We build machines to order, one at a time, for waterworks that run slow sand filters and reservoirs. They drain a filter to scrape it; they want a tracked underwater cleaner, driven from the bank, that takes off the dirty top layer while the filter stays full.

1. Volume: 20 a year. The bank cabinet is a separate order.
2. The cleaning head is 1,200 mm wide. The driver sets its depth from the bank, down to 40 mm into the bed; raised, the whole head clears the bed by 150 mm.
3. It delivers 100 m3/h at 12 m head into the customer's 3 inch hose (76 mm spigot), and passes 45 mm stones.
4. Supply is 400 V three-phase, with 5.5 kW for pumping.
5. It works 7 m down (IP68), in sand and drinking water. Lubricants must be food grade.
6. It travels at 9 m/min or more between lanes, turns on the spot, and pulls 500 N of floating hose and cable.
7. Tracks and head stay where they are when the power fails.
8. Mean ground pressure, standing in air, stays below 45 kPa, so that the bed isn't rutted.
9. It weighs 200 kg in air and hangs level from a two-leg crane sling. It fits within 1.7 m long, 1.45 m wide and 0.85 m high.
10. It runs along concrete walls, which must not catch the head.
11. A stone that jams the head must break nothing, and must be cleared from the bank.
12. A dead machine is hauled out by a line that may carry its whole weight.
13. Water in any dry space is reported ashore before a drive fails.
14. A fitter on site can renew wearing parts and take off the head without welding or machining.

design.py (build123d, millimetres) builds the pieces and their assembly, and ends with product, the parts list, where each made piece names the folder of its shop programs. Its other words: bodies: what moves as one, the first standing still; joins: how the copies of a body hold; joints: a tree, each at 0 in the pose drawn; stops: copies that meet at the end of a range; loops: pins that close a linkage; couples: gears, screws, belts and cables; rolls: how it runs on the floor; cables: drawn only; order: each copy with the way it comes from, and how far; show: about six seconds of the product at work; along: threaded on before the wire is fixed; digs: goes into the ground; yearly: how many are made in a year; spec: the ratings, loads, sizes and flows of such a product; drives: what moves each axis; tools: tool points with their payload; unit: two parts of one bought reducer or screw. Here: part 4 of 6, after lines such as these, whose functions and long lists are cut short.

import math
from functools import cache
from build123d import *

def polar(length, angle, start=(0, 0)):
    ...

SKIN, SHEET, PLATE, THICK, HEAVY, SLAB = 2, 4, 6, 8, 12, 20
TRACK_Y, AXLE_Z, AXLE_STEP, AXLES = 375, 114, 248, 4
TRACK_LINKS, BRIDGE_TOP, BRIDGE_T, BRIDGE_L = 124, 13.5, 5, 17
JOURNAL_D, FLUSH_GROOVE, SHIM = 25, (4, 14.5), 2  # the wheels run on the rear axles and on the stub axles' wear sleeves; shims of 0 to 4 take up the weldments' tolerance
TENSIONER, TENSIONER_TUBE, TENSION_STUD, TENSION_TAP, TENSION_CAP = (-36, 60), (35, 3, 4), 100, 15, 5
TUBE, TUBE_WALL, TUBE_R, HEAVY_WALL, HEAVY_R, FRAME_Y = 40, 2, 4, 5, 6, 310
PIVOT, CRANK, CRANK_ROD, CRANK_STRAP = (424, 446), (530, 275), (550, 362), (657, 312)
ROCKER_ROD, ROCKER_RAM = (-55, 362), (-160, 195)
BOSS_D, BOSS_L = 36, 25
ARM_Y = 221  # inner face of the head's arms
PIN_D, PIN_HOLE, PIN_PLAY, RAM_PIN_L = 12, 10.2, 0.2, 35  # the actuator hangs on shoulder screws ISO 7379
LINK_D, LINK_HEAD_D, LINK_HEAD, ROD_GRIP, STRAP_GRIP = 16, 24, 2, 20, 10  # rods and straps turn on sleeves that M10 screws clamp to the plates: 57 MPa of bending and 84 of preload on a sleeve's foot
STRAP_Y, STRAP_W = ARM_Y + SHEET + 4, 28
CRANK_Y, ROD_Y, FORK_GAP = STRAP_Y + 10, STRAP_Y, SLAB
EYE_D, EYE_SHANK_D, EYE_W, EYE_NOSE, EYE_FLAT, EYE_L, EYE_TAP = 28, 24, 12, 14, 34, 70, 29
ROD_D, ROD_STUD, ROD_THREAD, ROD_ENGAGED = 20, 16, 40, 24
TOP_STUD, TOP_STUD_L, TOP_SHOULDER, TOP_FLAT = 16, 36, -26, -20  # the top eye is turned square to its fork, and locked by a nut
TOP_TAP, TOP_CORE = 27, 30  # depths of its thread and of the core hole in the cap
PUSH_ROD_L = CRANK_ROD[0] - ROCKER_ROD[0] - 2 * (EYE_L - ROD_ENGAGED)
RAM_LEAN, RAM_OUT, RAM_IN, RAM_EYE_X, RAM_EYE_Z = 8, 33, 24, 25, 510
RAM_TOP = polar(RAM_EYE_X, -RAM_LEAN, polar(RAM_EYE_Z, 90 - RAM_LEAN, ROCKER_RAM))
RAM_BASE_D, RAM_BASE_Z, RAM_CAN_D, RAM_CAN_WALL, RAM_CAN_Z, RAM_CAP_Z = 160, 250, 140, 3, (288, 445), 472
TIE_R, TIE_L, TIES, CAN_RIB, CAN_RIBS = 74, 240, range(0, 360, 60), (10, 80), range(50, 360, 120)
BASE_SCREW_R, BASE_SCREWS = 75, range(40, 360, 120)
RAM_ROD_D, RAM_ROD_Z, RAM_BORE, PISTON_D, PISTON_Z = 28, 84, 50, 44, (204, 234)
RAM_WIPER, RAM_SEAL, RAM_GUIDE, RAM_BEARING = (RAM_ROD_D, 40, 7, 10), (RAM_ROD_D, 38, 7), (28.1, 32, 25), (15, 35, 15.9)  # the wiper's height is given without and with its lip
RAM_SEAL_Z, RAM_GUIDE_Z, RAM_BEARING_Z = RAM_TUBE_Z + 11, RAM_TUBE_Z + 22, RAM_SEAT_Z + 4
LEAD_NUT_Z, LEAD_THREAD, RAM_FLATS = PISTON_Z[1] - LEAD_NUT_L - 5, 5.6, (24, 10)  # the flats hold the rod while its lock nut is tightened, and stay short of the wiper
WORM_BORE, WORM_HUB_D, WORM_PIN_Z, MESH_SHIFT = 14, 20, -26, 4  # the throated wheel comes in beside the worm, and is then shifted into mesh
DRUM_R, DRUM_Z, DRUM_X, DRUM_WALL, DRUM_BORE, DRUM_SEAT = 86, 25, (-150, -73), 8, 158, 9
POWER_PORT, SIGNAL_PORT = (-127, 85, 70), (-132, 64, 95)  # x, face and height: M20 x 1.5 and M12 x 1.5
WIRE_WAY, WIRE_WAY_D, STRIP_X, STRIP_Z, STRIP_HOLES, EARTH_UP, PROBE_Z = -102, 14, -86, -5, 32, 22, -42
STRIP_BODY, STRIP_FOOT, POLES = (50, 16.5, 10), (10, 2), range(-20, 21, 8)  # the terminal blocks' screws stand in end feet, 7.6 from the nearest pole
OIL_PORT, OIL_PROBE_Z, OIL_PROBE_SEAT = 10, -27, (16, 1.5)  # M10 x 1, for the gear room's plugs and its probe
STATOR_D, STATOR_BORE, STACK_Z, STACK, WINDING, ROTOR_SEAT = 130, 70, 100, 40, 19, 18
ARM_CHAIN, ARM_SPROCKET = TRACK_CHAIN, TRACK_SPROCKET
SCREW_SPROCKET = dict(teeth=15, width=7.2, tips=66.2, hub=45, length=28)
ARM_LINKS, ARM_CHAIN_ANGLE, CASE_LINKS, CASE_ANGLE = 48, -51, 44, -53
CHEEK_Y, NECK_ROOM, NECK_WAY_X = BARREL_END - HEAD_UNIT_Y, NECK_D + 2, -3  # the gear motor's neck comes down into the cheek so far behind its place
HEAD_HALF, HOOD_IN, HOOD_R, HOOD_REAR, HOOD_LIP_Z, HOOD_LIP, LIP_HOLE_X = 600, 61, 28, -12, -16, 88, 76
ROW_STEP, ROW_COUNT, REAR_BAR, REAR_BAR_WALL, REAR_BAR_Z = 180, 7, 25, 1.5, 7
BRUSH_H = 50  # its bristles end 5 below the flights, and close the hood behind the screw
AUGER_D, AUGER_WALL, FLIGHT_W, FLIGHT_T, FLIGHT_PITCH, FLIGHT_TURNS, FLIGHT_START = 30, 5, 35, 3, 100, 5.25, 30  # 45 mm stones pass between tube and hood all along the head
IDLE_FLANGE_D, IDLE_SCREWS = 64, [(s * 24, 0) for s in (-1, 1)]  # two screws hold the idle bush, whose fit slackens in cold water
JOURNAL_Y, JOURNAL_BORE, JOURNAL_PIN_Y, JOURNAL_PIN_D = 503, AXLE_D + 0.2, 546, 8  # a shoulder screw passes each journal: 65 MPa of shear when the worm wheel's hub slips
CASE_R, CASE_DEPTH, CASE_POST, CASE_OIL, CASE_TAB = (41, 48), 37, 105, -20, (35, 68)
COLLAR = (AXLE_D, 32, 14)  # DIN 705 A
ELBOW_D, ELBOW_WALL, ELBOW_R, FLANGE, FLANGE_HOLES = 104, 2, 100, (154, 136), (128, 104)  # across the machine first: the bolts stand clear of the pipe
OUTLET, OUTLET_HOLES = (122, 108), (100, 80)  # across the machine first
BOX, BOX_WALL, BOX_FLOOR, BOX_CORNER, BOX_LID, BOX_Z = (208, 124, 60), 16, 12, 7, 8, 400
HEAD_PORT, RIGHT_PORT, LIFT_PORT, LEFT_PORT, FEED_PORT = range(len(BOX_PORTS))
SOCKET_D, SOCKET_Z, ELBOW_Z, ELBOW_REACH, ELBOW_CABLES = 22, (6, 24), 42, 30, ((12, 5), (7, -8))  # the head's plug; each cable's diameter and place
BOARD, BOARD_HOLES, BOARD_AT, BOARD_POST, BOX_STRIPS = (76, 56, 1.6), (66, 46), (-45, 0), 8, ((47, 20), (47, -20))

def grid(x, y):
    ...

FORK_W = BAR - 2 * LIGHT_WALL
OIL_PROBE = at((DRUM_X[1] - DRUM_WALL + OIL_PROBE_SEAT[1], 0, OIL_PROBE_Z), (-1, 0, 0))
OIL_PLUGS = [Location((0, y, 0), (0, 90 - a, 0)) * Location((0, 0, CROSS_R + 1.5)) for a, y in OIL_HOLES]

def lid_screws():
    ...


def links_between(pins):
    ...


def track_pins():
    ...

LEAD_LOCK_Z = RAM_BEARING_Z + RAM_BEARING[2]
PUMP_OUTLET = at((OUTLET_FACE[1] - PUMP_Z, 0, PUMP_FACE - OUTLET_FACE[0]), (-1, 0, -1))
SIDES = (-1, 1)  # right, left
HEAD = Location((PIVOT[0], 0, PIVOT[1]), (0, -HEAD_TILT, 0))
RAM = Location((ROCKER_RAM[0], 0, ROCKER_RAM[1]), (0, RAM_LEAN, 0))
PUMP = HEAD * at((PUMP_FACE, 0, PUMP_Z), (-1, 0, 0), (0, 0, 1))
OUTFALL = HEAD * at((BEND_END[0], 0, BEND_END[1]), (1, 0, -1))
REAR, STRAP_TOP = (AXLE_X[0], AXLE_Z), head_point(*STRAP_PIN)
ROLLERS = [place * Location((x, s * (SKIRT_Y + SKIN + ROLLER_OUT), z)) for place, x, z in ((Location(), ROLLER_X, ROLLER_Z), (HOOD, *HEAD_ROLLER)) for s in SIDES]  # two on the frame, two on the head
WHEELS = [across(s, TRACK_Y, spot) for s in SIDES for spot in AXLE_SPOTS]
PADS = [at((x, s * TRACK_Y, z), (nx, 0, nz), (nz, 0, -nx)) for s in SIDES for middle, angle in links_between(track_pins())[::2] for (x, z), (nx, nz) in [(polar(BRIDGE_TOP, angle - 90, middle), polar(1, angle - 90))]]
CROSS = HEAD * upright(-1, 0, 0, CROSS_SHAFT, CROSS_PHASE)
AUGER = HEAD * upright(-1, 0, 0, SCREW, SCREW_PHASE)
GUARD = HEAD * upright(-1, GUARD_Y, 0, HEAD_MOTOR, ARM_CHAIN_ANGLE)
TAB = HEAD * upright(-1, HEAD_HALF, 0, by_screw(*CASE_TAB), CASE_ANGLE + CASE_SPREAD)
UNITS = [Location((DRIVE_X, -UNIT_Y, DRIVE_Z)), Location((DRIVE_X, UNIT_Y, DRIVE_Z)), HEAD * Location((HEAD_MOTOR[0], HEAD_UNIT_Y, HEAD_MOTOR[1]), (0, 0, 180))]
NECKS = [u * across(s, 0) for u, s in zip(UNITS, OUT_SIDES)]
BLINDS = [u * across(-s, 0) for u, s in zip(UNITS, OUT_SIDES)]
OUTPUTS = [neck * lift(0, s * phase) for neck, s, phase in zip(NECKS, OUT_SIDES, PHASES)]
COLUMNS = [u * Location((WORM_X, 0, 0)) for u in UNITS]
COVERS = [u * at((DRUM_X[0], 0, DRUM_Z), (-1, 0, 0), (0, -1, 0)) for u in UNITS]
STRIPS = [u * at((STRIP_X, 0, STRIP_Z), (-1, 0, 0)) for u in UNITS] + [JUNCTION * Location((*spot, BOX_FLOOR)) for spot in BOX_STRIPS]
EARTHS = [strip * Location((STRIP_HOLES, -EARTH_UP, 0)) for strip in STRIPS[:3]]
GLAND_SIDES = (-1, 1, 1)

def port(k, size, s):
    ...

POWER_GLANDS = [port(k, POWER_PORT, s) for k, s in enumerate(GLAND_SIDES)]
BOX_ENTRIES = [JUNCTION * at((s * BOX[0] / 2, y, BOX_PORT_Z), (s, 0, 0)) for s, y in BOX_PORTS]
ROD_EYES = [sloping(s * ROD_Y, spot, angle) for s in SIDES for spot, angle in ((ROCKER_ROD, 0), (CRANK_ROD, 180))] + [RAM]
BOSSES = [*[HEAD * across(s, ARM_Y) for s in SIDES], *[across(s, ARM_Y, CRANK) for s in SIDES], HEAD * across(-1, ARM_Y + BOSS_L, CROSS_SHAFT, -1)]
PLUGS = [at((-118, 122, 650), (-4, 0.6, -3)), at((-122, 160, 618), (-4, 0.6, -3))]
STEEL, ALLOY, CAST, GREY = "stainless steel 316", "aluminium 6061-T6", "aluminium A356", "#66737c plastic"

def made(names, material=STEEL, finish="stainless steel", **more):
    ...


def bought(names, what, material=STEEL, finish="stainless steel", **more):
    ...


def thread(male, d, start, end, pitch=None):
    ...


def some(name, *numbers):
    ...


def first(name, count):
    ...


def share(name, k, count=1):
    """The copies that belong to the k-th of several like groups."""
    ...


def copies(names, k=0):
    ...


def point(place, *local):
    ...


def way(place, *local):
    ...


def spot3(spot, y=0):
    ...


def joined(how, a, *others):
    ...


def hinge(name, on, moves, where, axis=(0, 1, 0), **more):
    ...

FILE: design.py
def put(names, come=None, travel=60, **more):
    return {"put": [names] if isinstance(names, str) else names, **({"from": list(come), "travel": travel} if come else {}), **more}


def moved_in(names, *moves):
    return put(names, path=[list(move) for move in moves])


def group(name, *steps):
    return {"group": name, "steps": list(steps)}


def far(direction, length):
    return [v * length for v in direction]


RUBBER = dict(material="rubber NBR", finish="black rubber")
BEARING = dict(material="bearing steel 100Cr6", finish="steel")
CLIP = dict(material="stainless spring steel 301", flexible=True)
PUMP_NAME = "submersible drainage pump with three-phase motor 400 V 5.5 kW, 2900 rpm, 100 m3/h, with thermal switches and a leak probe in its motor room"
MOTOR_NAME = "three-phase induction motor kit 130 x 40, 400 V 370 W, 2800 rpm, class F"
LIFT_NAME = "planetary gear motor 80 mm, 48 V 60 W, 60 rpm, 7 N m, with two-channel Hall encoder 5 to 24 V"
LEAD_NAME = "lead screw Tr16x2 with machined end and bronze nut"
WORM_NAME = "worm reducer set, 50 mm centres, 50 to 1, module 1.5: hardened and ground worm with throated bronze wheel, 50 N m at 2800 rpm in oil, on a cone torque limiter set to 72 N m"
FACE_NAME = "mechanical face seal for a 24 mm shaft, rubber bellows, silicon carbide on silicon carbide"
FLIGHT_NAME = f"rolled screw flighting by the metre, stainless, {AUGER_D + 2 * FLIGHT_W} x {AUGER_D} x {FLIGHT_T}, pitch {FLIGHT_PITCH}, "
PAD_THREADS = [thread(False, 5, (*polar(BRIDGE_TOP, angle - 90, middle), 0), (*polar(BRIDGE_TOP - BRIDGE_T, angle - 90, middle), 0)) for middle, angle in links_between(track_pins())[::2]]
PUMP_THREADS = [thread(False, 8, (*spot, 0), (*spot, 20)) for spot in grid(*FLANGE_HOLES[::-1])] + [thread(False, 8, point(PUMP_OUTLET, *spot, 0), point(PUMP_OUTLET, *spot, 12)) for spot in grid(*OUTLET_HOLES)]
ARM_HUB_THREAD, HUB_THREAD = ([thread(False, 6, (size["hub"] / 2, 0, size["length"] / 2), (12.8, 0, size["length"] / 2))] for size in (ARM_SPROCKET, SCREW_SPROCKET))
PIN_THREAD = [thread(True, 10, (0, 0, 0), (0, 0, -16))]
GLAND_THREAD = [thread(True, 20, (0, 0, 0), (0, 0, -7), 1.5)]
STUD_END = PUSH_ROD_L / 2

PIECES = {
    **made("Rail, Cross beam, Top beam, Tension block, Tension cap, Post, Brace, Motor mount, Pivot plate, Pin boss, Mast, Fork plate, Fork stay, Cable ear, Box bracket, Earth pillar, Stub axle, Wear sleeve, Right side plate, Left side plate, Roller bar, Roller arm"),
    **made("Rocker seat, Rocker shaft, Rocker tube, Ram lever, Rod lever, Crank, Strap, Rod sleeve, Strap sleeve, Boss, Seal boss, Pivot pin, Ram can, Can rib, Output shaft"),
    **made("Right arm, Left arm, Keeper, Motor cheek, Plain cheek, Bulkhead, Saddle, Spacer, Lower guard, Upper guard, Guard lug, Hood, Duct wall, Duct roof, Duct flange, Drive end plate, Idle end plate, Rear bar, Flap strip, Roller foot"),
    **made("Auger tube, Drive journal, Idle journal, Cross shaft, Case band, Case lid, Case tab, Elbow flange, Spigot, Outlet flange"),
    **made("Rear axle", threads=[thread(False, 8, (-JOURNAL_D / 2, 0, FRAME_Y), (TENSION_TAP - JOURNAL_D / 2, 0, FRAME_Y))]),
    **made("Push rod", threads=[thread(True, ROD_STUD, (0, 0, s * STUD_END), (0, 0, s * (STUD_END - ROD_THREAD + 4))) for s in SIDES]),
    **made("Rod eye", threads=[thread(False, ROD_STUD, (0, 0, EYE_L), (0, 0, EYE_L - EYE_TAP))]),
    **made("Ram rod", finish="chrome", threads=[thread(True, ROD_STUD, (0, 0, EYE_L - ROD_ENGAGED), (0, 0, RAM_ROD_Z - 4))]),

    **made("Top eye", threads=[thread(True, TOP_STUD, (0, 0, TOP_SHOULDER - TOP_STUD_L), (0, 0, TOP_SHOULDER - 4))]),
    **made("Ram cap", ALLOY, "aluminium", threads=[thread(False, TOP_STUD, (RAM_EYE_X, 0, RAM_CAP_Z), (RAM_EYE_X, 0, RAM_CAP_Z - TOP_TAP))]),
    **made("Ram tube, Ram base", ALLOY, "aluminium"),
    **made("Output barrel, Blind barrel", ALLOY, "#a9a69e paint"),
    **made("Gear housing, Motor can, Drum cover", CAST, "#a9a69e paint"),
    **made("Worm shaft", "alloy steel 42CrMo4", "steel"),
    **made("Link bush, Ram bush", "phosphor bronze", "bronze"),
    **made("Wheel half", "HDPE", "#4d585f plastic"),
    **made("Track pad, Guide roller", "PVC", GREY),
    **made("Junction box", "PVC", "#33383c plastic"),
    **made("Box lid", "PC", "clear"),
    **made("Wheel sleeve, Bush, Idle bush, Seal guard, Chain shoe", "acetal (POM)", "black plastic"),
    **made("Flap, Elbow gasket, Outlet gasket", "rubber EPDM", "black rubber"),
    **made("Case gasket", "foam", "black rubber"),
    **made("Monitor board", "FR4", "green"),
    **bought("Axle screw, Shaft screw, Arm screw", "ISO7380 M8x20"), **bought("Plate screw", "ISO7380 M5x8"), **bought("Guard screw", "ISO7380 M4x8"), **bought("Case screw", "ISO7380 M6x45"),
    **bought("Flap screw", "ISO7380 M5x16"), **bought("Grease screw, Earth screw, Boss screw", "ISO7380 M5x6"), **bought("Shoe screw", "ISO7380 M6x16"),
    **bought("Rod pin, Roller pin", "ISO7380 M10x40"), **bought("Strap pin", "ISO7380 M10x30"), **bought("Seat screw", "ISO4762 M8x30"), **bought("Clamp screw", "ISO4762 M8x35"),
    **bought("Earth washer", "serrated lock washer DIN 6798 A 5.3"), **bought("Can washer", "serrated lock washer DIN 6798 A 6.4"), **bought("Earth lug", "crimp ring lug M5, for 0.5 to 1.5 mm2", "copper", "tin"),
    **bought("Wheel screw", "ISO4762 M6x35"), **bought("Pad screw, Base screw, Idle screw", "ISO4762 M5x10"), **bought("Can screw, Cover screw, Keeper screw, Box screw", "ISO4762 M6x20"), **bought("Barrel screw", "ISO4762 M5x60"),
    **bought("Strip screw", "ISO4762 M3x8"), **bought("Board screw", "ISO4762 M3x16"), **bought("Collar screw", "ISO4762 M6x50"), **bought("Lift motor screw, Bar screw", "ISO4762 M5x16"),
    **bought("Lid screw", "ISO4762 M5x20"), **bought("Tab screw", "ISO4762 M6x10"), **bought("Nut screw, Sprocket screw", "ISO4026 M6x10"), **bought("Set screw", "ISO4026 M6x8"),
    **bought("Outlet bolt", "ISO4017 M8x20"), **bought("Cheek bolt, Mount bolt, Duct bolt", "ISO4017 M8x25"), **bought("Pump bolt", "ISO4017 M8x30"), **bought("Brush bolt", "ISO4017 M5x40"),
    **bought("Brush nut, Flap nut", "ISO7040 M5"), **bought("Journal nut", "ISO7040 M6"), **bought("Tension nut", "ISO7040 M8"), **bought("Duct nut", "ISO4032 M8"), **bought("Eye nut", f"ISO4035 M{TOP_STUD}"),
    **bought("Tie nut, Keeper nut", "ISO4032 M6"), **bought("Pin nut, Roller nut", "ISO4032 M10"), **bought("Lock nut", f"ISO4035 M{ROD_STUD}"),
    **bought("Lid washer", "ISO7089 M5"), **bought("Cheek washer, Axle washer", "ISO7089 M8"), **bought("Ram washer", "ISO7089 M12"), **bought("Tension stud", f"ROD M8x{TENSION_STUD}"),
    **bought("Tie rod", f"ROD M6x{TIE_L}"), **bought("Shaft washer", "heavy washer DIN 6340 8.4 x 23 x 4"), **bought("Shoe washer", "large washer ISO7093 M6, 18 x 1.6"), **bought("Shim", f"shim ring 20 x 28 x {SHIM}, DIN 988"),
    **bought("Case post", f"spacer sleeve 6.4 x 12 x {CASE_DEPTH}"), **bought("Board spacer", f"spacer sleeve 3.2 x 6 x {BOARD_POST}", "PA6", "white plastic"),
    **bought("Roller sleeve", f"spacer sleeve {PIN_HOLE} x {LINK_D} x {FORK_W}"), **bought("Worm pin", "slotted spring pin ISO 8752 4 x 20, heavy duty, 11.24 kN", "spring steel", "oiled spring steel", grams=1.172),
    **bought("Shaft collar", "set collar DIN 705 A, 20 x 32 x 14", threads=[thread(False, 6, (COLLAR[1] / 2, 0, COLLAR[2] / 2), (COLLAR[0] / 2, 0, COLLAR[2] / 2))]),
    **bought("Bearing nut", "bearing lock nut KM2, M15 x 1", "steel C45", "steel", threads=[thread(False, RAM_BEARING[0], (0, 0, 0), (0, 0, 5), 1)]),
    **bought("Ram pin", f"shoulder screw 12 x {RAM_PIN_L}, M10", threads=PIN_THREAD), **bought("Journal screw", f"shoulder screw {JOURNAL_PIN_D} x {AUGER_D}, M6, ISO 7379, stainless", threads=[thread(True, 6, (0, 0, 0), (0, 0, -11))]),
    **bought("Wheel key", "parallel key DIN 6885 A 8 x 7 x 25"), **bought("Sprocket key", "parallel key DIN 6885 A 6 x 6 x 25"),
    **bought("Worm circlip, Pin circlip", "shaft circlip DIN 471 20 x 1.2", **CLIP), **bought("Wheel circlip", "shaft circlip DIN 471 25 x 1.2", **CLIP),
    **bought("Nut circlip", "bore circlip DIN 472 28 x 1.2", **CLIP), **bought("Base circlip", "bore circlip DIN 472 35 x 1.5", **CLIP), **bought("Seal circlip", "bore circlip DIN 472 38 x 1.5", **CLIP), **bought("Column circlip", "bore circlip DIN 472 47 x 1.75", **CLIP),
    **bought("Foot bearing inner, Foot bearing outer", "BEARING 6201", **BEARING), **bought("Top bearing inner, Top bearing outer, Blind bearing inner, Blind bearing outer", "BEARING 6204", **BEARING),
    **bought("Neck bearing inner, Neck bearing outer", "BEARING 6205", **BEARING),
    **bought("Thrust bearing inner", "double-row angular contact ball bearing 3202", **BEARING, grams=20), **bought("Thrust bearing outer", "double-row angular contact ball bearing 3202", **BEARING, grams=46),
    **bought("Can O-ring", "ORING 130x2", **RUBBER), **bought("Barrel O-ring", "ORING 76x2.5", **RUBBER), **bought("Cover O-ring", "ORING 153x3", **RUBBER), **bought("Ram O-ring", "ORING 130x3", **RUBBER), **bought("Collar O-ring", "ORING 82x2", **RUBBER),
    **bought("Pillar O-ring", "ORING 9.5x1.5", **RUBBER), **bought("Shaft seal", "rotary shaft seal 20 x 30 x 7, type AS with dirt lip, nbr", **RUBBER, grams=6),
    **bought("Motor seal", "rotary shaft seal 20 x 47 x 7, type A, nbr", **RUBBER, grams=16), **bought("Output seal", "rotary shaft seal 24 x 40 x 7, type A, nbr", **RUBBER, grams=12),
    **bought("Face seat", FACE_NAME, "silicon carbide and rubber NBR", "black rubber", grams=20), **bought("Face ring", FACE_NAME, "silicon carbide and stainless steel 316", grams=30),
    **bought("Worm", WORM_NAME, "case-hardening steel 16MnCr5", "steel"), **bought("Worm wheel", WORM_NAME, "phosphor bronze", "bronze"), **bought("Slip hub", WORM_NAME, "steel C45", "steel"),
    **bought("Rod wiper", "rod wiper 28 x 40 x 7/10, polyurethane in a stainless case", "TPU", "blue", grams=12),
    **bought("Rod seal", "hydraulic rod seal 28 x 38 x 7, polyurethane u-cup", "TPU", "blue", grams=4), **bought("Rod guide", "sintered bush 28 x 32 x 25", "sintered bronze", "bronze"),
    **bought("Lid seal", "NBR seal ring, bore 170, cord 3, laid round an oblong groove", **RUBBER), **bought("Saddle trim", "rubber edge trim for 6 mm plate, 250 long", "rubber EPDM", "black rubber"),
    **bought("Gland", "stainless cable gland M20 x 1.5 for tapped walls, cable 7 to 13 mm, IP68 to 10 bar", grams=45, threads=GLAND_THREAD),
    **bought("Box gland", "polyamide cable gland M20 x 1.5 for tapped walls, cable 7 to 13 mm, IP68 to 10 bar", "PA6", "black plastic", grams=12, threads=GLAND_THREAD),
    **bought("Feed gland", "polyamide cable gland M20 x 1.5 for tapped walls, cable 10 to 14 mm, IP68 to 10 bar", "PA6", "black plastic", grams=12, threads=GLAND_THREAD),
    **bought("Signal gland", "stainless cable gland M12 x 1.5 for tapped walls, cable 3 to 7 mm, IP68 to 10 bar", grams=14, threads=[thread(True, 12, (0, 0, 0), (0, 0, -7), 1.5)]),
    **bought("Cable clamp", "twin cable clamp DIN 3015-3 group 2, for 16 and 14 mm, with stainless cover plate", "PP", "black plastic", grams=50),
    **bought("Head socket", "underwater bulkhead socket M20 x 1.5, keyed, 6 poles, 600 V 10 A, IP68", "PA6-GF30", "black plastic", grams=35,
             threads=[thread(True, 20, (0, 0, 0), (0, 0, -BOX_WALL), 1.5), thread(True, SOCKET_D, (0, 0, SOCKET_Z[1]), (0, 0, SOCKET_Z[0]), 1.5)]),
    **bought("Head plug", "underwater angled plug with locking ring, keyed, 6 poles, 600 V 10 A, IP68", "PA6-GF30", "black plastic", grams=60, threads=[thread(False, SOCKET_D, (0, 0, SOCKET_Z[0] + 3), (0, 0, SOCKET_Z[1]), 1.5)]),
    **bought("Pump plug", "underwater cable plug, keyed, 8 poles, 600 V 25 A, IP68", "rubber CR", "#5c4038 rubber", grams=110), **bought("Drive plug", "underwater cable plug, keyed, 12 poles 600 V 10 A and 11 screened signal poles, IP68", "rubber CR", "#5c4038 rubber", grams=110),
    **bought("Port plug", "screw plug DIN908 M20x1.5 with sealing ring", threads=[thread(True, 20, (0, 0, 0), (0, 0, -9), 1.5)]),
    **bought("Signal plug", "screw plug DIN908 M12x1.5 with sealing ring", threads=[thread(True, 12, (0, 0, 0), (0, 0, -9), 1.5)]),
    **bought("Oil plug", "taper screw plug DIN906 M10x1, hexagon socket 5", threads=[thread(True, OIL_PORT, (0, 0, 0), (0, 0, -8), 1)]),
    **bought("Oil probe", "water-in-oil probe M10 x 1 with sealing ring, 24 V", grams=20, threads=[thread(True, OIL_PORT, (0, 0, 0), (0, 0, -10), 1)]),
    **bought("Terminal strip", "screw terminal block with two end feet for M3, 6 poles, 2.5 mm2, 500 V, 24 A", "PA6", "white plastic", grams=16),
    **bought("Earth bar", "earth terminal bar 60 x 9 x 7, 6 ways for 0.25 to 4 mm2, with a hole for M5", "brass", "brass", grams=28), **bought("Leak probe", "two-electrode leak probe, self-adhesive", "FR4", "green", grams=2),
    **bought("Limit switch", "unipolar Hall limit switch 5.8 x 12, axial, three-wire PNP, normally closed, opens at 10 mT, 24 V 0.1 A, potted", "PA6", "black plastic", grams=2),
    **bought("Magnet", "ring magnet 46 x 40 x 5, N35, magnetised along, north face marked", "neodymium", "nickel-plated", grams=15), **bought("Ram probe", "two-electrode leak probe 5.8 x 12, potted", "PA6", "black plastic", grams=2),
    **bought("Room probe", "two-electrode leak probe 20 x 8, self-adhesive", "FR4", "green", grams=1),
    **bought("Stator", MOTOR_NAME, "electrical steel and copper", "copper", grams=3300), **bought("Rotor", MOTOR_NAME, "electrical steel and aluminium", "steel", grams=950),
    **bought("Lift motor", LIFT_NAME, "steel", "black paint", grams=2300), **bought("Lift motor shaft", LIFT_NAME, "steel C45", "steel", grams=40), **bought("Coupling", "sleeve coupling 22 x 24, D-bores 12", "steel C45", "steel"),
    **bought("Lead screw", LEAD_NAME, "steel C45", "steel", threads=[thread(True, RAM_BEARING[0], (0, 0, LEAD_LOCK_Z + LEAD_THREAD), (0, 0, LEAD_LOCK_Z - 1), 1)]), **bought("Lead nut", LEAD_NAME, "phosphor bronze", "bronze"),
    **bought("Track chain", f"roller chain 12B-1, stainless, {TRACK_LINKS} pitches, tapped bridge on each outer link", grams=3500, threads=PAD_THREADS),
    **bought("Arm chain", f"roller chain 12B-1, stainless, 18.5 kN, {ARM_LINKS} pitches", grams=1060),
    **bought("Case chain", f"roller chain 08B-1, hardened and zinc-flake coated, 18 kN, {CASE_LINKS} pitches", "alloy steel 42CrMo4", "zinc steel", grams=390),
    **bought("Track sprocket", "sprocket 12B-1, stainless, 10 teeth, bore 20, keyway 6"), **bought("Arm sprocket", "sprocket 12B-1, stainless, 10 teeth, bore 20, keyway 6", threads=ARM_HUB_THREAD),
    **bought("Screw sprocket", "sprocket 08B-1, stainless, 15 teeth, bore 20, keyway 6", threads=HUB_THREAD),
    **bought("Pump body", PUMP_NAME, "aluminium and cast iron", "#4b4a50 paint", grams=37000, threads=PUMP_THREADS), **bought("Pump impeller", PUMP_NAME, "cast iron", "steel", grams=9500),
    **bought("Pump head", PUMP_NAME, "aluminium", "#2f7f8c paint", grams=1500),
    **bought("Right-hand flight", FLIGHT_NAME + "right-hand"), **bought("Left-hand flight", FLIGHT_NAME + "left-hand"),
    **bought("Suction elbow", "weld elbow 90 degrees, 104 x 2, R100"), **bought("Outlet bend", "weld elbow 45 degrees, 76.1 x 2, R95"), **bought("Brush", f"strip brush 1180 x {BRUSH_H}, nylon bristles", "PA6", "black plastic", grams=400),
}

HAND = ("right", "left")
DRIVEN = ("right track", "left track", "screw motor")
CARRIER = ("frame", "frame", "head")
PLUGGED = ("plug 1", "plug 2")


def gear_case(k):
    return [*copies("Gear housing, Motor can, Can O-ring, Stator, Foot bearing outer, Top bearing outer, Column circlip, Motor seal, Output barrel, Blind barrel, Neck bearing outer, Blind bearing outer, Drum cover, Cover O-ring, Terminal strip, Earth washer, Earth lug, Earth screw, Leak probe, Gland, Port plug, "
                    "Output seal, Face seat, Oil probe", k),
            *[c for name, count in (("Can screw", 3), ("Can washer", 3), ("Barrel O-ring", 2), ("Barrel screw", 8), ("Cover screw", 3), ("Strip screw", 2), ("Oil plug", len(OIL_PLUGS))) for c in share(name, k, count)]]


def wheel_parts(n):
    return [*share("Wheel half", n, 2), *share("Wheel sleeve", n), *share("Wheel screw", n, 4)]


BODIES = {
    "frame": first("Rail", 2),
    **{f"{DRIVEN[k]} shaft": [*copies("Output shaft, Worm wheel, Slip hub, Wheel key, Wheel circlip, Neck bearing inner, Blind bearing inner, Face ring, Sprocket key, Shaft washer, Shaft screw", k), ("Track sprocket-1", "Track sprocket-2", "Arm sprocket-1")[k]] for k in range(3)},
    **{f"{DRIVEN[k]} rotor": copies("Worm shaft, Worm, Worm pin, Rotor, Foot bearing inner, Top bearing inner, Worm circlip", k) for k in range(3)},
    **{f"{HAND[n // AXLES]} wheel {n % AXLES + 1}": wheel_parts(n) for n in range(2 * AXLES)},
    **{f"{HAND[k]} roller": share("Guide roller", k) for k in range(2)},
    **{f"{HAND[k]} front roller": share("Guide roller", k + 2) for k in range(2)},
    "rocker": ["Rocker tube-1", *first("Ram lever", 2), *first("Rod lever", 2), *some("Bush", 6, 7), *some("Rod pin", 1, 3), *some("Rod sleeve", 1, 3), "Ram pin-1", "Ram washer-1", *some("Pin nut", 1, 3, 9)],
    **{f"{HAND[k]} rod": [*share("Push rod", k), *share("Rod eye", k, 2), *share("Lock nut", k, 2), *share("Link bush", k, 4)] for k in range(2)},
    **{f"{HAND[k]} crank": [f"Crank-{k + 1}", f"Boss-{k + 3}", f"Bush-{k + 3}", *copies("Rod pin, Rod sleeve", 2 * k + 1), *copies("Strap pin, Strap sleeve", 2 * k), *some("Pin nut", 2 * k + 2, 2 * k + 5)] for k in range(2)},
    **{f"{HAND[k]} strap": [f"Strap-{k + 1}", *share("Link bush", k + 4, 2)] for k in range(2)},
    "actuator": [*copies("Ram tube, Ram base, Ram can, Ram cap, Top eye, Eye nut, Collar O-ring, Rod wiper, Rod seal, Seal circlip, Rod guide, Ram probe, Room probe, Thrust bearing outer, Base circlip, Lift motor"), "Gland-4", *some("Ram bush", 3, 4),
                 *[c for name, count in (("Can rib", len(CAN_RIBS)), ("Base screw", len(BASE_SCREWS)), ("Tie rod", len(TIES)), ("Tie nut", 2 * len(TIES)), ("Ram O-ring", 2), ("Collar screw", 4), ("Limit switch", 2), ("Lift motor screw", 4)) for c in first(name, count)]],
    "actuator rod": [*copies("Ram rod, Lead nut, Nut circlip, Nut screw, Magnet"), "Rod eye-5", "Lock nut-5", *some("Ram bush", 1, 2)],
    "lead screw": copies("Lead screw, Thrust bearing inner, Bearing nut, Coupling, Lift motor shaft"),
    "head": [*copies("Right arm, Left arm, Keeper, Keeper screw, Keeper nut, Motor cheek, Plain cheek, Bulkhead, Saddle, Saddle trim, Hood, Duct flange, Drive end plate, Idle end plate, Rear bar, Brush, Flap, Flap strip, Arm chain, Lower guard, Upper guard, Case chain, Case band, Case lid, "
                     "Case tab, Case gasket, Chain shoe, Tab screw, Case post, Case screw, Grease screw, Idle bush, Pump body, Pump head, Suction elbow, Outlet bend, Spigot, Outlet flange, Outlet gasket, Signal gland"),
             *[c for names, count in (("Spacer, Arm screw", 6), ("Duct wall, Duct roof, Elbow flange, Elbow gasket, Guard lug, Shoe screw, Shoe washer, Idle screw", 2), ("Seal boss, Shaft seal, Seal guard, Boss screw", 3),
                                     ("Brush bolt, Brush nut, Flap screw, Flap nut", ROW_COUNT), ("Pump bolt, Duct bolt, Duct nut, Outlet bolt, Cheek bolt, Cheek washer, Guard screw", 4))
               for name in names.split(", ") for c in first(name, count)],
             *first("Roller foot", 4), *[c for name in ("Roller arm", "Roller sleeve", "Roller pin", "Roller nut") for c in some(name, 3, 4)],
             *some("Boss", 1, 2, 5), *some("Bush", 1, 2, 5, 8, 9), *some("Strap pin", 2, 4), *some("Strap sleeve", 2, 4), *some("Pin nut", 6, 8), *gear_case(2), "Signal plug-5"],
    "cross shaft": [*copies("Cross shaft, Shaft collar, Set screw"), "Arm sprocket-2", "Screw sprocket-1", *some("Sprocket key", 4, 5), *some("Sprocket screw", 1, 2)],
    "screw": [*copies("Auger tube, Right-hand flight, Left-hand flight, Drive journal, Idle journal"), *first("Journal screw", 2), *first("Journal nut", 2), "Screw sprocket-2", "Sprocket key-6", "Sprocket screw-3"],
    "impeller": ["Pump impeller-1"],
    **dict(zip(PLUGGED, (["Pump plug-1"], ["Drive plug-1"]))),
}

# All welds are TIG, pickled and passivated; the stub axles are welded on the rails' inner side, clear of the wheels' sleeves.
# Each end of the top beam is welded all round before the motor mounts go on: a 4 mm fillet on the post, and a 2 mm one on the brace.
# Screws in tapped metal, plain nuts and the top eye get threadlocker, which also keeps stainless threads from galling.
# Each gear room is filled in place, up to its level plug, with 0.4 l of food-grade oil. The face seals run in the water; the pocket between each and its lip seal,
# the chain case and the lead screw are packed with food-grade grease.
# The wear sleeves are set with retaining compound.
# Stators and rotors are shrunk on, and the actuator's switches and probe potted
JOINS = [
    *[j for k in (1, 2) for j in (*joined("weld", f"Rail-{k}", "Cross beam-1", "Cross beam-2", f"Post-{k}", f"Brace-{k}", f"Rocker seat-{k}", *share("Stub axle", k - 1, AXLES - 1)), *joined("weld", f"Post-{k}", f"Brace-{k}", "Top beam-1"),
                                  *joined("weld", f"Pivot plate-{k}", f"Brace-{k}", *some("Pin boss", k, k + 2)), *joined("weld", f"Fork plate-{k}", "Mast-1", f"Cable ear-{k}", f"Fork stay-{k}"), [f"Fork stay-{k}", f"Cable ear-{k}", "weld"],
                                  *joined("weld", f"Roller bar-{k}", f"Roller arm-{k}", f"{HAND[k - 1].title()} side plate-1"), *joined("weld", f"Roller arm-{k + 2}", *share("Roller foot", k - 1, 2)),
                                  *joined("weld", "Rocker tube-1", f"Ram lever-{k}", f"Rod lever-{k}"), [f"Crank-{k}", f"Boss-{k + 2}", "weld"], [f"Bush-{k + 5}", "Rocker tube-1", "press"],
                                  *joined("weld", f"Duct wall-{k}", "Hood-1", "Duct roof-1", "Duct roof-2", "Duct flange-1"), ["Suction elbow-1", f"Elbow flange-{k}", "weld"],
                                  [f"Guard lug-{k}", f"Spacer-{k + 1}", "weld"], [f"Limit switch-{k}", "Ram tube-1", "glue"])],
    *joined("weld", "Top beam-1", *first("Brace", 2), "Motor mount-1", "Motor mount-2", "Mast-1", "Box bracket-1"), ["Box bracket-1", "Earth pillar-1", "weld"],
    *[[*copies("Wear sleeve, Stub axle", k), "glue"] for k in range(2 * (AXLES - 1))],
    *joined("weld", "Right arm-1", "Hood-1", "Boss-1", "Boss-5"), *joined("weld", "Left arm-1", "Hood-1", "Boss-2"), *joined("weld", "Duct flange-1", *first("Duct nut", 4)),
    *joined("weld", "Hood-1", "Drive end plate-1", "Idle end plate-1", "Rear bar-1", *first("Roller foot", 4)), *joined("weld", "Drive end plate-1", *first("Seal boss", 2)), ["Idle end plate-1", "Seal boss-3", "weld"],
    *joined("weld", "Auger tube-1", "Right-hand flight-1", "Left-hand flight-1"),
    *[j for k, cheek in enumerate(("Motor cheek-1", "Plain cheek-1")) for j in joined("weld", cheek, "Bulkhead-1", "Saddle-1", *share("Spacer", k, 3))],
    *joined("weld", "Case band-1", "Case lid-1", "Case tab-1"), *joined("weld", "Outlet bend-1", "Spigot-1", "Outlet flange-1"), *joined("weld", "Ram can-1", *first("Can rib", len(CAN_RIBS))),
    *[[*copies("Bush, Boss", k), "press"] for k in range(len(BOSSES))],
    *[j for k, bush in enumerate(("Bush-8", "Bush-9", "Idle bush-1")) for j in joined("press", f"Seal boss-{k + 1}", bush, *copies("Shaft seal, Seal guard", k))],
    *[j for k, eye in enumerate((*first("Rod eye", 4), *first("Strap", 2))) for j in joined("press", eye, *share("Link bush", k, 2))],
    *[j for k, eye in enumerate(("Rod eye-5", "Top eye-1")) for j in joined("press", eye, *share("Ram bush", k, 2))],
    *[j for n in range(2 * AXLES) for j in joined("press", f"Wheel sleeve-{n + 1}", *share("Wheel half", n, 2))],
    *[j for k in range(3) for j in (*joined("press", f"Worm shaft-{k + 1}", *copies("Rotor, Worm pin, Foot bearing inner, Top bearing inner", k)), *joined("press", f"Output shaft-{k + 1}", *copies("Neck bearing inner, Blind bearing inner, Face ring", k)),
                                    *joined("press", f"Gear housing-{k + 1}", *copies("Top bearing outer, Motor seal", k)), [*copies("Motor can, Stator", k), "press"], [*copies("Gear housing, Leak probe", k), "glue"],
                                    *joined("press", f"Output barrel-{k + 1}", *copies("Output seal, Face seat", k)))],
    ["Leak probe-4", "Junction box-1", "glue"], ["Case gasket-1", "Drive end plate-1", "glue"],
    *joined("press", "Ram tube-1", "Rod guide-1", "Rod wiper-1"), ["Ram probe-1", "Ram tube-1", "glue"], ["Room probe-1", "Ram base-1", "glue"], ["Saddle trim-1", "Saddle-1", "glue"], ["Magnet-1", "Ram rod-1", "glue"], ["Thrust bearing inner-1", "Lead screw-1", "press"], ["Thrust bearing outer-1", "Ram base-1", "press"],
]

RAM_WAY = way(RAM)
JOINTS = [
    *[hinge(DRIVEN[k], CARRIER[k], f"{DRIVEN[k]} shaft", point(UNITS[k])) for k in range(2)],
    *[hinge(f"{HAND[n // AXLES]} wheel {n % AXLES + 1}", "frame", f"{HAND[n // AXLES]} wheel {n % AXLES + 1}", point(WHEELS[n])) for n in range(2 * AXLES)],
    *[hinge(f"{HAND[k]} roller", "frame", f"{HAND[k]} roller", point(ROLLERS[k]), (0, 0, 1)) for k in range(2)],
    hinge("actuator swing", "frame", "actuator", spot3(RAM_TOP)),
    {"name": "lift", "type": "slide", "on": "actuator", "moves": "actuator rod", "at": point(RAM, 0, 0, RAM_GUIDE_Z), "axis": far(RAM_WAY, -1), "range": [-RAM_IN, RAM_OUT]},
    hinge("lead screw", "actuator", "lead screw", point(RAM, 0, 0, RAM_BEARING_Z), RAM_WAY),
    hinge("rocker", "frame", "rocker", spot3(REAR)),
    *[j for s, hand in zip(SIDES, HAND) for j in (hinge(f"{hand} rod", "rocker", f"{hand} rod", spot3(ROCKER_ROD, s * ROD_Y)), hinge(f"{hand} crank", "frame", f"{hand} crank", spot3(CRANK, s * (ARM_Y + BOSS_L / 2))),
                                                 hinge(f"{hand} strap", f"{hand} crank", f"{hand} strap", spot3(CRANK_STRAP, s * (STRAP_Y + PLATE / 2))))],
    hinge("head", "frame", "head", spot3(PIVOT), (0, -1, 0)),
    *[hinge(f"{HAND[k]} front roller", "head", f"{HAND[k]} front roller", point(ROLLERS[k + 2]), way(HEAD)) for k in range(2)],
    hinge("screw", "head", "screw", point(AUGER)),
    hinge("cross shaft", "head", "cross shaft", point(CROSS, 0, 0, (ARM_Y + HEAD_HALF) / 2)),
    hinge(DRIVEN[2], "head", f"{DRIVEN[2]} shaft", point(UNITS[2])),
    *[hinge(f"{DRIVEN[k]} rotor", CARRIER[k], f"{DRIVEN[k]} rotor", point(COLUMNS[k]), way(COLUMNS[k])) for k in range(3)],
    hinge("pump", "head", "impeller", point(PUMP, 0, 0, 130), way(PUMP)),
    *[{"name": name, "type": "ball", "on": "frame", "moves": name, "at": point(plug), "axis": way(plug), "slack": True} for name, plug in zip(PLUGGED, PLUGS)],  # each plug is moulded onto its cable, which bends
]

# One gear motor: 370 W at 2800 rpm is 1.26 N m; 50 to 1 at 57% gives 36 N m at 56 rpm, which is 1170 N and 10.6 m/min on the track. Two chains leave the screw 33 N m.
# In a jam the worm wheel slips on its hub at 72 N m, or 66 at the screw, and so takes up the rotor's 26 J; the inverter has tripped at three quarters of that.
# The flights move up to 80 l/min to the graded slot, which draws along 910 mm; the inverters slow the tracks to suit the depth of the skim.
GEARED = [{"rated": rated, "peak": 2 * rated, "speed": 336} for rated in (36, 36, 33)]
# The actuator: 7 N m on Tr16x2 at 21% gives 4600 N at 2 mm/s; its lead angle of 2.4 degrees locks it. The head lifts from 55 below the bed to 200 above.
LIFT = {"rated": 4500, "peak": 5500, "speed": 2}
DRIVES = [
    *[{"joint": joint, "by": copies("Stator, Rotor", k), **GEARED[k]} for k, joint in enumerate((*DRIVEN[:2], "screw"))],
    {"joint": "lift", "by": ["Lift motor-1", "Lift motor shaft-1"], **LIFT},
    {"joint": "pump", "by": ["Pump body-1", "Pump impeller-1"], "rated": 18, "peak": 45, "speed": 17400},
]

RIGHT, LEFT, ABOVE, BELOW, AHEAD, BEHIND = (0, -1, 0), (0, 1, 0), (0, 0, 1), (0, 0, -1), (1, 0, 0), (-1, 0, 0)
OUTWARD, INWARD = (RIGHT, LEFT), (LEFT, RIGHT)
HEAD_UP, HEAD_DOWN, HEAD_AHEAD, HEAD_BACK, RAM_DOWN = way(HEAD), way(HEAD, 0, 0, -1), way(HEAD, 1, 0, 0), way(HEAD, -1, 0, 0), far(RAM_WAY, -1)


def gear_motor_steps(k):
    n, up, down, out, back, lid = k + 1, way(UNITS[k]), way(UNITS[k], 0, 0, -1), way(NECKS[k]), way(BLINDS[k]), way(COVERS[k])
    name, key_way = DRIVEN[k], way(OUTPUTS[k], 1, 0, 0)
    return [
        group(f"{name} worm", put(f"Worm shaft-{n}"), put(f"Worm-{n}", down, 80), put(f"Worm pin-{n}", way(UNITS[k], 0, 1, 0), 30),
              put(copies("Top bearing inner, Top bearing outer", k), up, 110), put(f"Worm circlip-{n}", up, 90), put(copies("Foot bearing inner, Foot bearing outer", k), down, 20)),
        group(f"{name} output", put(f"Output shaft-{n}"), put(f"Wheel key-{n}", key_way, 20), put(copies("Worm wheel, Slip hub", k), back, 120), put(f"Wheel circlip-{n}", back, 90),
              put(copies("Neck bearing inner, Neck bearing outer", k), out, 90), put(copies("Blind bearing inner, Blind bearing outer", k), back, 20)),
        group(f"{name} neck", put(f"Output barrel-{n}"), put(f"Barrel O-ring-{2 * n - 1}", back, 20)),
        group(f"{name} blind end", put(f"Blind barrel-{n}"), put(f"Barrel O-ring-{2 * n}", out, 20)),
        group(f"{name} can", put(f"Motor can-{n}"), put(f"Stator-{n}", down, 110)),
        group(f"{name} cover", put(f"Drum cover-{n}"), put(f"Cover O-ring-{n}", far(lid, -1), 20)),
        group(f"{name} gear motor", put(f"Gear housing-{n}"), put(f"@{name} worm", up, 190), put(f"Column circlip-{n}", up, 100), put(f"Motor seal-{n}", up, 90), put(f"Rotor-{n}", up, 60),
              moved_in(f"@{name} output", way(UNITS[k], MESH_SHIFT, 0, 0), far(out, 35), way(UNITS[k], -MESH_SHIFT, 0, 0), far(out, 150)), put(f"@{name} neck", out, 200), put(share("Barrel screw", 2 * k, 4), out, 140),
              put(f"Output seal-{n}", out, 70), put(copies("Face seat, Face ring", k), out, 60), *[put(plug, way(UNITS[k] * spot), 20) for plug, spot in zip(share("Oil plug", k, len(OIL_PLUGS)), OIL_PLUGS)],
              put(f"@{name} blind end", back, 60), put(share("Barrel screw", 2 * k + 1, 4), back, 80),
              put(f"Can O-ring-{n}", up, 90), put(f"@{name} can", up, 90), put(share("Can washer", k, 3), up, 120), put(share("Can screw", k, 3), up, 120),
              *[put(part, lid, 90) for part in (*copies("Earth washer, Earth lug, Earth screw, Leak probe, Oil probe, Terminal strip", k), share("Strip screw", k, 2))], put(f"Gland-{n}", way(POWER_GLANDS[k]), 30), put(f"Port plug-{n}", far(way(POWER_GLANDS[k]), -1), 30),
              *[put(plug, way(port(k, SIGNAL_PORT, s)), 30) for plug, s in zip(share("Signal plug", k, 2) if k < 2 else ["Signal plug-5", "Signal gland-1"], SIDES)],
              put(f"@{name} cover", lid, 40), put(share("Cover screw", k, 3), lid, 40), put(f"Sprocket key-{n}", key_way, 20), put(BODIES[f"{name} shaft"][-1], out, 50)),
    ]


def shaft_end_steps(k):
    return [put(part, way(NECKS[k]), 40) for part in copies("Shaft washer, Shaft screw", k)]


def eye_steps(eye, k):
    return [put(eye), *[put(bush, come, 20) for bush, come in zip(share("Ram bush", k, 2), OUTWARD)]]


FRAME_STEPS = [
    put("Rail-1"), put(first("Cross beam", 2), ABOVE), put("Rail-2", LEFT), put(first("Post", 2), ABOVE), put(first("Brace", 2), (1, 0, 0.4), 300), put("Top beam-1", ABOVE, 80), put(first("Motor mount", 2), ABOVE, 80),
    put("Mast-1", BEHIND), put("Box bracket-1", AHEAD), put("Earth pillar-1", AHEAD, 20),
    *[step for k in range(2) for step in (put(f"Fork plate-{k + 1}", OUTWARD[k], 30), *[put(part, OUTWARD[k], 30) for part in copies("Cable ear, Fork stay", k)], put(f"Pivot plate-{k + 1}", INWARD[k], 30), put(some("Pin boss", k + 1, k + 3), INWARD[k], 50),
                                         put(share("Stub axle", k, AXLES - 1), OUTWARD[k], 80), put(f"Rocker seat-{k + 1}", INWARD[k], 30))],
]

HEAD_STEPS = [
    group("auger", put("Auger tube-1"), put("Right-hand flight-1", RIGHT, 600), put("Left-hand flight-1", LEFT, 600)),
    group("cradle", put("Bulkhead-1"), put("Motor cheek-1", RIGHT), put("Plain cheek-1", LEFT), put("Saddle-1", HEAD_BACK), put(share("Spacer", 0, 3), RIGHT), put(share("Spacer", 1, 3), LEFT), put(first("Guard lug", 2), RIGHT),
          put("Saddle trim-1", HEAD_UP, 260), moved_in(f"@{DRIVEN[2]} gear motor", far(LEFT, 10), way(HEAD, NECK_WAY_X, 0, MESH_SHIFT), far(HEAD_UP, 220)), put(first("Cheek washer", 4), RIGHT, 25), put(first("Cheek bolt", 4), RIGHT, 30)),
    group("duct flange", put("Duct flange-1"), put(first("Duct nut", 4), HEAD_DOWN, 20)),
    group("elbow", put("Suction elbow-1"), put("Elbow flange-1", HEAD_BACK, 20), put("Elbow flange-2", HEAD_DOWN, 20)),
    group("outlet", put("Outlet bend-1"), put("Spigot-1", HEAD_UP), put("Outlet flange-1", way(OUTFALL))),
    *[group(f"{HAND[k]} front roller", put(f"Guide roller-{k + 3}"), put(f"Roller sleeve-{k + 3}", HEAD_UP, 30)) for k in range(2)],
    group("chain case", put("Case band-1"), put("Case lid-1", RIGHT), put("Case tab-1", way(TAB, 0, 1, 0)), put("Grease screw-1", RIGHT)),
    group("head", put("Hood-1"), put(first("Duct wall", 2), HEAD_UP), put(first("Duct roof", 2), HEAD_UP, 120), put("@duct flange", HEAD_UP), put("Rear bar-1", HEAD_BACK), put(first("Roller foot", 4), HEAD_UP), put(some("Roller arm", 3, 4), HEAD_UP),
          put("Right arm-1", HEAD_UP, 200), put("Left arm-1", HEAD_UP, 200), put("Drive end plate-1", RIGHT), put("Idle end plate-1", LEFT), put([*some("Boss", 1, 5), *first("Seal boss", 2)], RIGHT, 40), put(["Boss-2", "Seal boss-3"], LEFT, 40),
          put(some("Bush", 1, 8, 9), RIGHT, 40), put(some("Bush", 2, 5), LEFT, 40), *[put(part, INWARD[k // 2], 30) for k in range(3) for part in copies("Shaft seal, Seal guard", k)],
          put(first("Boss screw", 3), RIGHT, 20), put("Keeper-1", RIGHT), put("Keeper screw-1", RIGHT), put("Keeper nut-1", LEFT),
          put("@auger", HEAD_DOWN, 130), put("Drive journal-1", RIGHT, 130), put("Idle journal-1", LEFT, 110), put("Idle bush-1", LEFT, 30), put(first("Idle screw", len(IDLE_SCREWS)), LEFT, 20),
          put(first("Journal screw", 2), way(AUGER, 1, 0, 0), 80), moved_in(first("Journal nut", 2), way(AUGER, -13, 0, 0), way(AUGER, 0, -35, 0), way(AUGER, 130, 0, 0)),
          put("Brush-1", HEAD_DOWN), put(first("Brush bolt", ROW_COUNT), HEAD_UP, 50), put(first("Brush nut", ROW_COUNT), HEAD_DOWN, 40),
          put("Flap-1", HEAD_UP, 30), put("Flap strip-1", HEAD_UP, 20), put(first("Flap screw", ROW_COUNT), HEAD_UP, 30), put(first("Flap nut", ROW_COUNT), HEAD_DOWN, 30),
          put("Shaft collar-1", HEAD_UP, 40), put("Cross shaft-1", RIGHT, 480), put("Set screw-1", way(CROSS, 1, 0, 0), 20), put(some("Sprocket key", 4, 5), way(CROSS, 1, 0, 0), 10), put("Sprocket key-6", way(AUGER, 1, 0, 0), 10), put("Arm sprocket-2", LEFT, 40), put(first("Screw sprocket", 2), RIGHT, 40),
          put(some("Sprocket screw", 1, 2), way(CROSS, 1, 0, 0), 20), put("Sprocket screw-3", way(AUGER, 1, 0, 0), 20),
          put("Chain shoe-1", RIGHT, 45), put(first("Shoe washer", 2), RIGHT, 30), put(first("Shoe screw", 2), RIGHT, 40), put("Case chain-1", in_place="threaded"), put("Case gasket-1", RIGHT, 45),
          put("Case post-1", RIGHT, 45), put("@chain case", RIGHT, 50), put(["Case screw-1", "Tab screw-1"], RIGHT, 60),
          *[put(f"@{HAND[k]} front roller", OUTWARD[k], 90) for k in range(2)], put(some("Roller pin", 3, 4), HEAD_UP), put(some("Roller nut", 3, 4), HEAD_DOWN, 20),
          put("@cradle", way(HEAD, -1, 0, -0.1), 640), put(share("Arm screw", 0, 3), RIGHT, 40), put(share("Arm screw", 1, 3), LEFT, 40), *shaft_end_steps(2), put("Arm chain-1", in_place="threaded"),
          put("Lower guard-1", way(GUARD, 0, -1, 0), 100), moved_in("Upper guard-1", far(LEFT, 47), way(GUARD, 0, 100, 0)),
          *[put(share("Guard screw", k, 2), way(GUARD, 0, s, 0), 30) for k, s in enumerate(SIDES)],
          put(copies("Pump body, Pump impeller, Pump head"), HEAD_BACK, 620), put("Elbow gasket-1", HEAD_AHEAD, 20), put("Elbow gasket-2", HEAD_UP, 20), put("@elbow", way(HEAD, 0.7, 0, 0.7), 150),
          put(first("Duct bolt", 4), HEAD_UP, 40), put(first("Pump bolt", 4), HEAD_AHEAD, 40),
          put("Outlet gasket-1", HEAD_UP, 200), put("@outlet", HEAD_UP, 200), put(first("Outlet bolt", 4), way(OUTFALL, 0, 0, -1), 220)),
]

ACTUATOR_STEPS = [
    group("ram eye", *eye_steps("Rod eye-5", 0)), group("top eye", *eye_steps("Top eye-1", 1), put("Eye nut-1", RAM_DOWN, 30)),
    group("ram rod", put("Ram rod-1"), put("Lead nut-1", RAM_WAY, 40), put("Nut circlip-1", RAM_WAY, 20), put("Nut screw-1", way(RAM, -1, 0, 0), 20), put("Magnet-1", RAM_WAY, 30)),
    group("lead screw", put("Lead screw-1"), put(copies("Thrust bearing inner, Thrust bearing outer"), RAM_WAY, 50), put("Bearing nut-1", RAM_WAY, 30)),
    group("ram base", put("Ram base-1"), put("@lead screw", RAM_DOWN, 60), put("Base circlip-1", RAM_DOWN, 100), put("Ram O-ring-1", RAM_WAY, 30), put("Room probe-1", RAM_WAY, 30), put(first("Base screw", len(BASE_SCREWS)), RAM_WAY, 30)),
    group("ram can", put("Ram can-1"), *[put(f"Can rib-{k + 1}", way(RAM, *polar(1, a), 0), 20) for k, a in enumerate(CAN_RIBS)]),
    group("ram cap", put("Ram cap-1"), put("Ram O-ring-2", RAM_DOWN, 20), put("Gland-4", RAM_WAY, 30), put("@top eye", RAM_WAY, 40)),
    group("actuator", put("Ram tube-1"), put("Rod seal-1", RAM_DOWN, 30), put("Seal circlip-1", RAM_DOWN, 20), put("Rod wiper-1", RAM_DOWN, 20), put("Rod guide-1", RAM_WAY, 140),
          put([*first("Limit switch", 2), "Ram probe-1"], RAM_WAY, 100), put("Collar O-ring-1", RAM_WAY, 20), put("@ram rod", RAM_WAY, 220),
          put("@ram base", RAM_WAY, 100), put(first("Collar screw", 4), RAM_WAY, 80), put("Coupling-1", RAM_WAY, 40), put(copies("Lift motor, Lift motor shaft"), RAM_WAY, 40), put(first("Lift motor screw", 4), RAM_WAY, 140),
          put("@ram can", RAM_WAY, 160), put("@ram cap", RAM_WAY, 40), put(first("Tie rod", len(TIES)), RAM_WAY, 260), *[put(first("Tie nut", 2 * len(TIES))[k::2], come, 20) for k, come in enumerate((RAM_DOWN, RAM_WAY))],
          put("Lock nut-5", RAM_DOWN, 40), put("@ram eye", RAM_DOWN, 40)),
]


def pivot_steps(n):
    out, inward = OUTWARD[n % 2], INWARD[n % 2]
    return [put(f"Shim-{2 * n + 1}", ABOVE, 40), put(f"Pivot pin-{n + 1}", out, 100), put(f"Shim-{2 * n + 2}", inward, 20), put(f"Pin circlip-{n + 1}", inward, 20)]


def link_steps(kind, n, come, nut):
    return [*[put(part, come, 45) for part in copies(f"{kind} sleeve, {kind} pin", n)], put(f"Pin nut-{nut}", far(come, -1), 20)]

def linkage_steps(k):
    hand, out, inward = HAND[k], OUTWARD[k], INWARD[k]
    return [
        group(f"{hand} crank", put(f"Crank-{k + 1}"), put(f"Boss-{k + 3}", inward, 40), put(f"Bush-{k + 3}", out, 40)),
        group(f"{hand} strap", put(f"Strap-{k + 1}"), put(f"Link bush-{2 * k + 9}", out, 20), put(f"Link bush-{2 * k + 10}", inward, 20)),
        *[group(f"eye {n + 1}", put(f"Rod eye-{n + 1}"), *[put(f"Link bush-{2 * n + 1 + m}", way(ROD_EYES[n], 0, s, 0), 20) for m, s in enumerate(SIDES)]) for n in (2 * k, 2 * k + 1)],
        group(f"{hand} rod", put(f"Push rod-{k + 1}"), *[step for n, come in ((2 * k + 1, BEHIND), (2 * k + 2, AHEAD)) for step in (put(f"Lock nut-{n}", come, 40), put(f"@eye {n}", come, 40))]),
        moved_in(f"@{hand} crank", far(BELOW, 60), far(BEHIND, 100), far(BELOW, 260)), *pivot_steps(k + 2),
        put(f"@{hand} strap", (0.25, 0, 1), 340), *link_steps("Strap", 2 * k, inward, 2 * k + 5), *link_steps("Strap", 2 * k + 1, out, 2 * k + 6),
        moved_in(f"@{hand} rod", far(ABOVE, 27), far(BEHIND, 50), far(out, 8), far(BEHIND, 650)), *link_steps("Rod", 2 * k, out, 2 * k + 1), *link_steps("Rod", 2 * k + 1, inward, 2 * k + 2),
    ]


def track_steps(k):
    out, count, wheels = OUTWARD[k], TRACK_LINKS // 2, range(k * AXLES, (k + 1) * AXLES)
    return [
        *[group(f"wheel {n + 1}", put(f"Wheel sleeve-{n + 1}"), put(f"Wheel half-{2 * n + 1}", out), put(f"Wheel half-{2 * n + 2}", INWARD[k]), put(share("Wheel screw", 2 * n, 2), out), put(share("Wheel screw", 2 * n + 1, 2), INWARD[k])) for n in wheels],
        group(f"{HAND[k]} roller", put(f"Guide roller-{k + 1}"), put(f"Roller sleeve-{k + 1}", ABOVE, 30)),
        put(share("Wear sleeve", k, AXLES - 1), out, 100), *[put(f"@wheel {n + 1}", out, 110) for n in wheels],
        group(f"{HAND[k]} side", put(f"{HAND[k].title()} side plate-1"), put(f"Roller bar-{k + 1}", out), put(f"Roller arm-{k + 1}", BELOW),
              put(f"@{HAND[k]} roller", out, 90), put(f"Roller pin-{k + 1}", ABOVE), put(f"Roller nut-{k + 1}", BELOW, 20)),
        put(f"@{HAND[k]} side", out, 120), put(share("Plate screw", k, 2), out, 30), put(f"Axle washer-{k + 1}", out, 50), put(share("Axle screw", k, AXLES), out, 70),
        put(f"Track chain-{k + 1}", in_place="threaded"),
        *[step for n in range(k * count, (k + 1) * count) for step in (put(f"Track pad-{n + 1}", way(PADS[n]), 20), put(f"Pad screw-{n + 1}", way(PADS[n]), 25))],
    ]


ORDER = [
    *FRAME_STEPS,
    group("junction box", put("Junction box-1"), put(first("Board spacer", 4), AHEAD), put("Monitor board-1", AHEAD), put(first("Board screw", 4), AHEAD), put(some("Terminal strip", 4, 5), AHEAD), put(some("Strip screw", 7, 8, 9, 10), AHEAD),
          put("Leak probe-4", AHEAD), put(["Head socket-1", "Box gland-1"], RIGHT, 30), put([*some("Box gland", 2, 3), "Feed gland-1"], LEFT, 30)),
    put("Pillar O-ring-1", AHEAD, 30), put("@junction box", AHEAD, 100), put(first("Box screw", 4), BEHIND, 30), *[put(part, AHEAD) for part in ("Earth bar-1", "Earth washer-4", "Bar screw-1")],
    put("Lid seal-1", AHEAD), put("Box lid-1", AHEAD), put(first("Lid washer", len(lid_screws())), AHEAD), put(first("Lid screw", len(lid_screws())), AHEAD),
    *[step for k in range(3) for step in gear_motor_steps(k)],
    *[step for k in range(2) for step in (moved_in(f"@{DRIVEN[k]} gear motor", far(AHEAD, 170), far(ABOVE, 320)), put(share("Mount bolt", k, 4), OUTWARD[k], 30), *shaft_end_steps(k))],
    group("rocker", put("Rocker tube-1"), *[put(f"{name}-{k + 1}", OUTWARD[k], travel) for name, travel in (("Ram lever", 300), ("Rod lever", 100)) for k in range(2)], put("Bush-6", RIGHT, 30), put("Bush-7", LEFT, 30),
          put("Rocker shaft-1", RIGHT, 600), put("Shim-9", RIGHT, 30), put("Shim-10", LEFT, 30)),
    moved_in("@rocker", far(ABOVE, 30), far(BEHIND, 150)), put(first("Seat screw", 2), BELOW, 40),
    put(first("Tension block", 2), BEHIND, 150), put("Rear axle-1", RIGHT), put("Rear axle-2", LEFT), put(first("Tension stud", 2), BEHIND, 110), put(first("Tension cap", 2), BEHIND, 40), put(first("Tension nut", 2), BEHIND, 30),
    *HEAD_STEPS, put("@head", AHEAD, 700),
    *pivot_steps(0), *pivot_steps(1), put("Head plug-1", RIGHT, 30),
    *linkage_steps(0), *linkage_steps(1),
    put(copies("Pump plug, Drive plug"), BEHIND, 120), put("Cable clamp-1", ABOVE, 90), put("Clamp screw-1", ABOVE, 90),
    *ACTUATOR_STEPS, put("@actuator", BEHIND, 200), put(first("Ram pin", 2), RIGHT, 60), put(first("Ram washer", 2), LEFT, 30), put(some("Pin nut", 9, 10), LEFT, 20),
    *track_steps(0), *track_steps(1),
]

WORLD, BLACK, BROWN, CORES = Location(), "black rubber", "#5c4038 rubber", ("brown plastic", "black plastic", "grey plastic", "green-yellow plastic", "white plastic", "blue plastic")
EARTH, SCREEN = CORES[3], "tin"


def cable(d, finish, *stations):
    """A station is (body, place, point) or (body, place, point, direction); without a direction the cable runs evenly through it."""
    spots = [Vector(point(place, *spot)) for _, place, spot, *_ in stations]
    ways = [Vector(way(place, *given[0])) if given else (spots[k + 1] - spots[k]).normalized() + (spots[k] - spots[k - 1]).normalized() for k, (_, place, _, *given) in enumerate(stations)]
    return {"d": d, "finish": finish, "through": [[station[0], list(spot), [round(v, 3) for v in along.normalized()]] for station, spot, along in zip(stations, spots, ways)]}


def via(body, *spots):
    return [(body, WORLD, spot) for spot in spots]


def out_of(body, gland, depth):
    return [(body, gland, (0, 0, z), ABOVE) for z in (-depth, 28)]


def into_box(n):
    return [("frame", BOX_ENTRIES[n], (0, 0, z), BELOW) for z in (28, -BOX_WALL - 2)]


def pole(body, strip, n, side, heading):
    """The wire hole of a terminal block's n-th pole."""
    return body, strip, (POLES[n], side * 7, 6), (0, heading, 0)


def motor_wires(k):
    """Three phases and the probes' pair go from the cable's end to the terminal block, with a free pole between them, and on from there; the earth core goes straight to its lug."""
    body, unit, strip, s = CARRIER[k], UNITS[k], STRIPS[k], GLAND_SIDES[k]
    ends = [(SIGNAL_PORT, 33, -9, (0, 0)) if k == 2 and n > 3 else (POWER_PORT, 30, 0, polar(3.5, 60 * n)) for n in range(len(CORES))]
    to_lug = (body, unit, (POWER_PORT[0] + 12, 0, 30)), (body, EARTHS[k], (-26, 0, 8)), (body, EARTHS[k], (-11, 0, 2.5), AHEAD)
    to_pole = [((body, unit, (POWER_PORT[0] + 6, y, 10), BELOW), (body, unit, (POWER_PORT[0] + 16, y, -24)), pole(body, strip, n, 1, -1)) for n, y in enumerate(POLES)]
    cores = [cable(2, CORES[n], (body, unit, (x + dx, s * (y - depth), z + dz), (0, -s, 0)), (body, unit, (x + dx + aside, s * (y - depth - 12 + dz), z - 16), (0, -s, -2)), *(to_lug if CORES[n] == EARTH else to_pole[n]))
             for n, ((x, y, z), depth, aside, (dx, dz)) in enumerate(ends)]
    leads = [cable(2, CORES[n], *[(body, unit, (WIRE_WAY, 2.6 * (n - 1), z), BELOW) for z in (STACK_Z - WINDING, 50)], pole(body, strip, n, -1, 1)) for n in range(3)]
    probe = [cable(1.5, CORES[n], (body, unit, (DRUM_X[1] - DRUM_WALL - 3, 8 * n - 32, PROBE_Z), BEHIND), (body, unit, (-108, POLES[n], -10), ABOVE), (body, unit, (-100, POLES[n], 12), AHEAD), pole(body, strip, n, -1, 1)) for n in (4, 5)]
    oil = [cable(1.5, CORES[n], (body, unit * OIL_PROBE, (0, 4 * n - 18, 10), ABOVE), (body, unit, (-110, POLES[n] - 6, -10), ABOVE), (body, unit, (-102, POLES[n] - 1, 14), AHEAD), pole(body, strip, n, -1, 1)) for n in (4, 5)]
    return [*cores, *leads, *probe, *oil]


def in_box(gland):
    return "frame", BOX_ENTRIES[gland], (0, 0, -BOX_WALL - 2 * (gland != HEAD_PORT)), BELOW


def into_plug(k):
    return [("frame", BOX_ENTRIES[HEAD_PORT], (ELBOW_CABLES[k][1], y, ELBOW_Z), LEFT) for y in (-ELBOW_REACH - 10, 11 - ELBOW_REACH)]
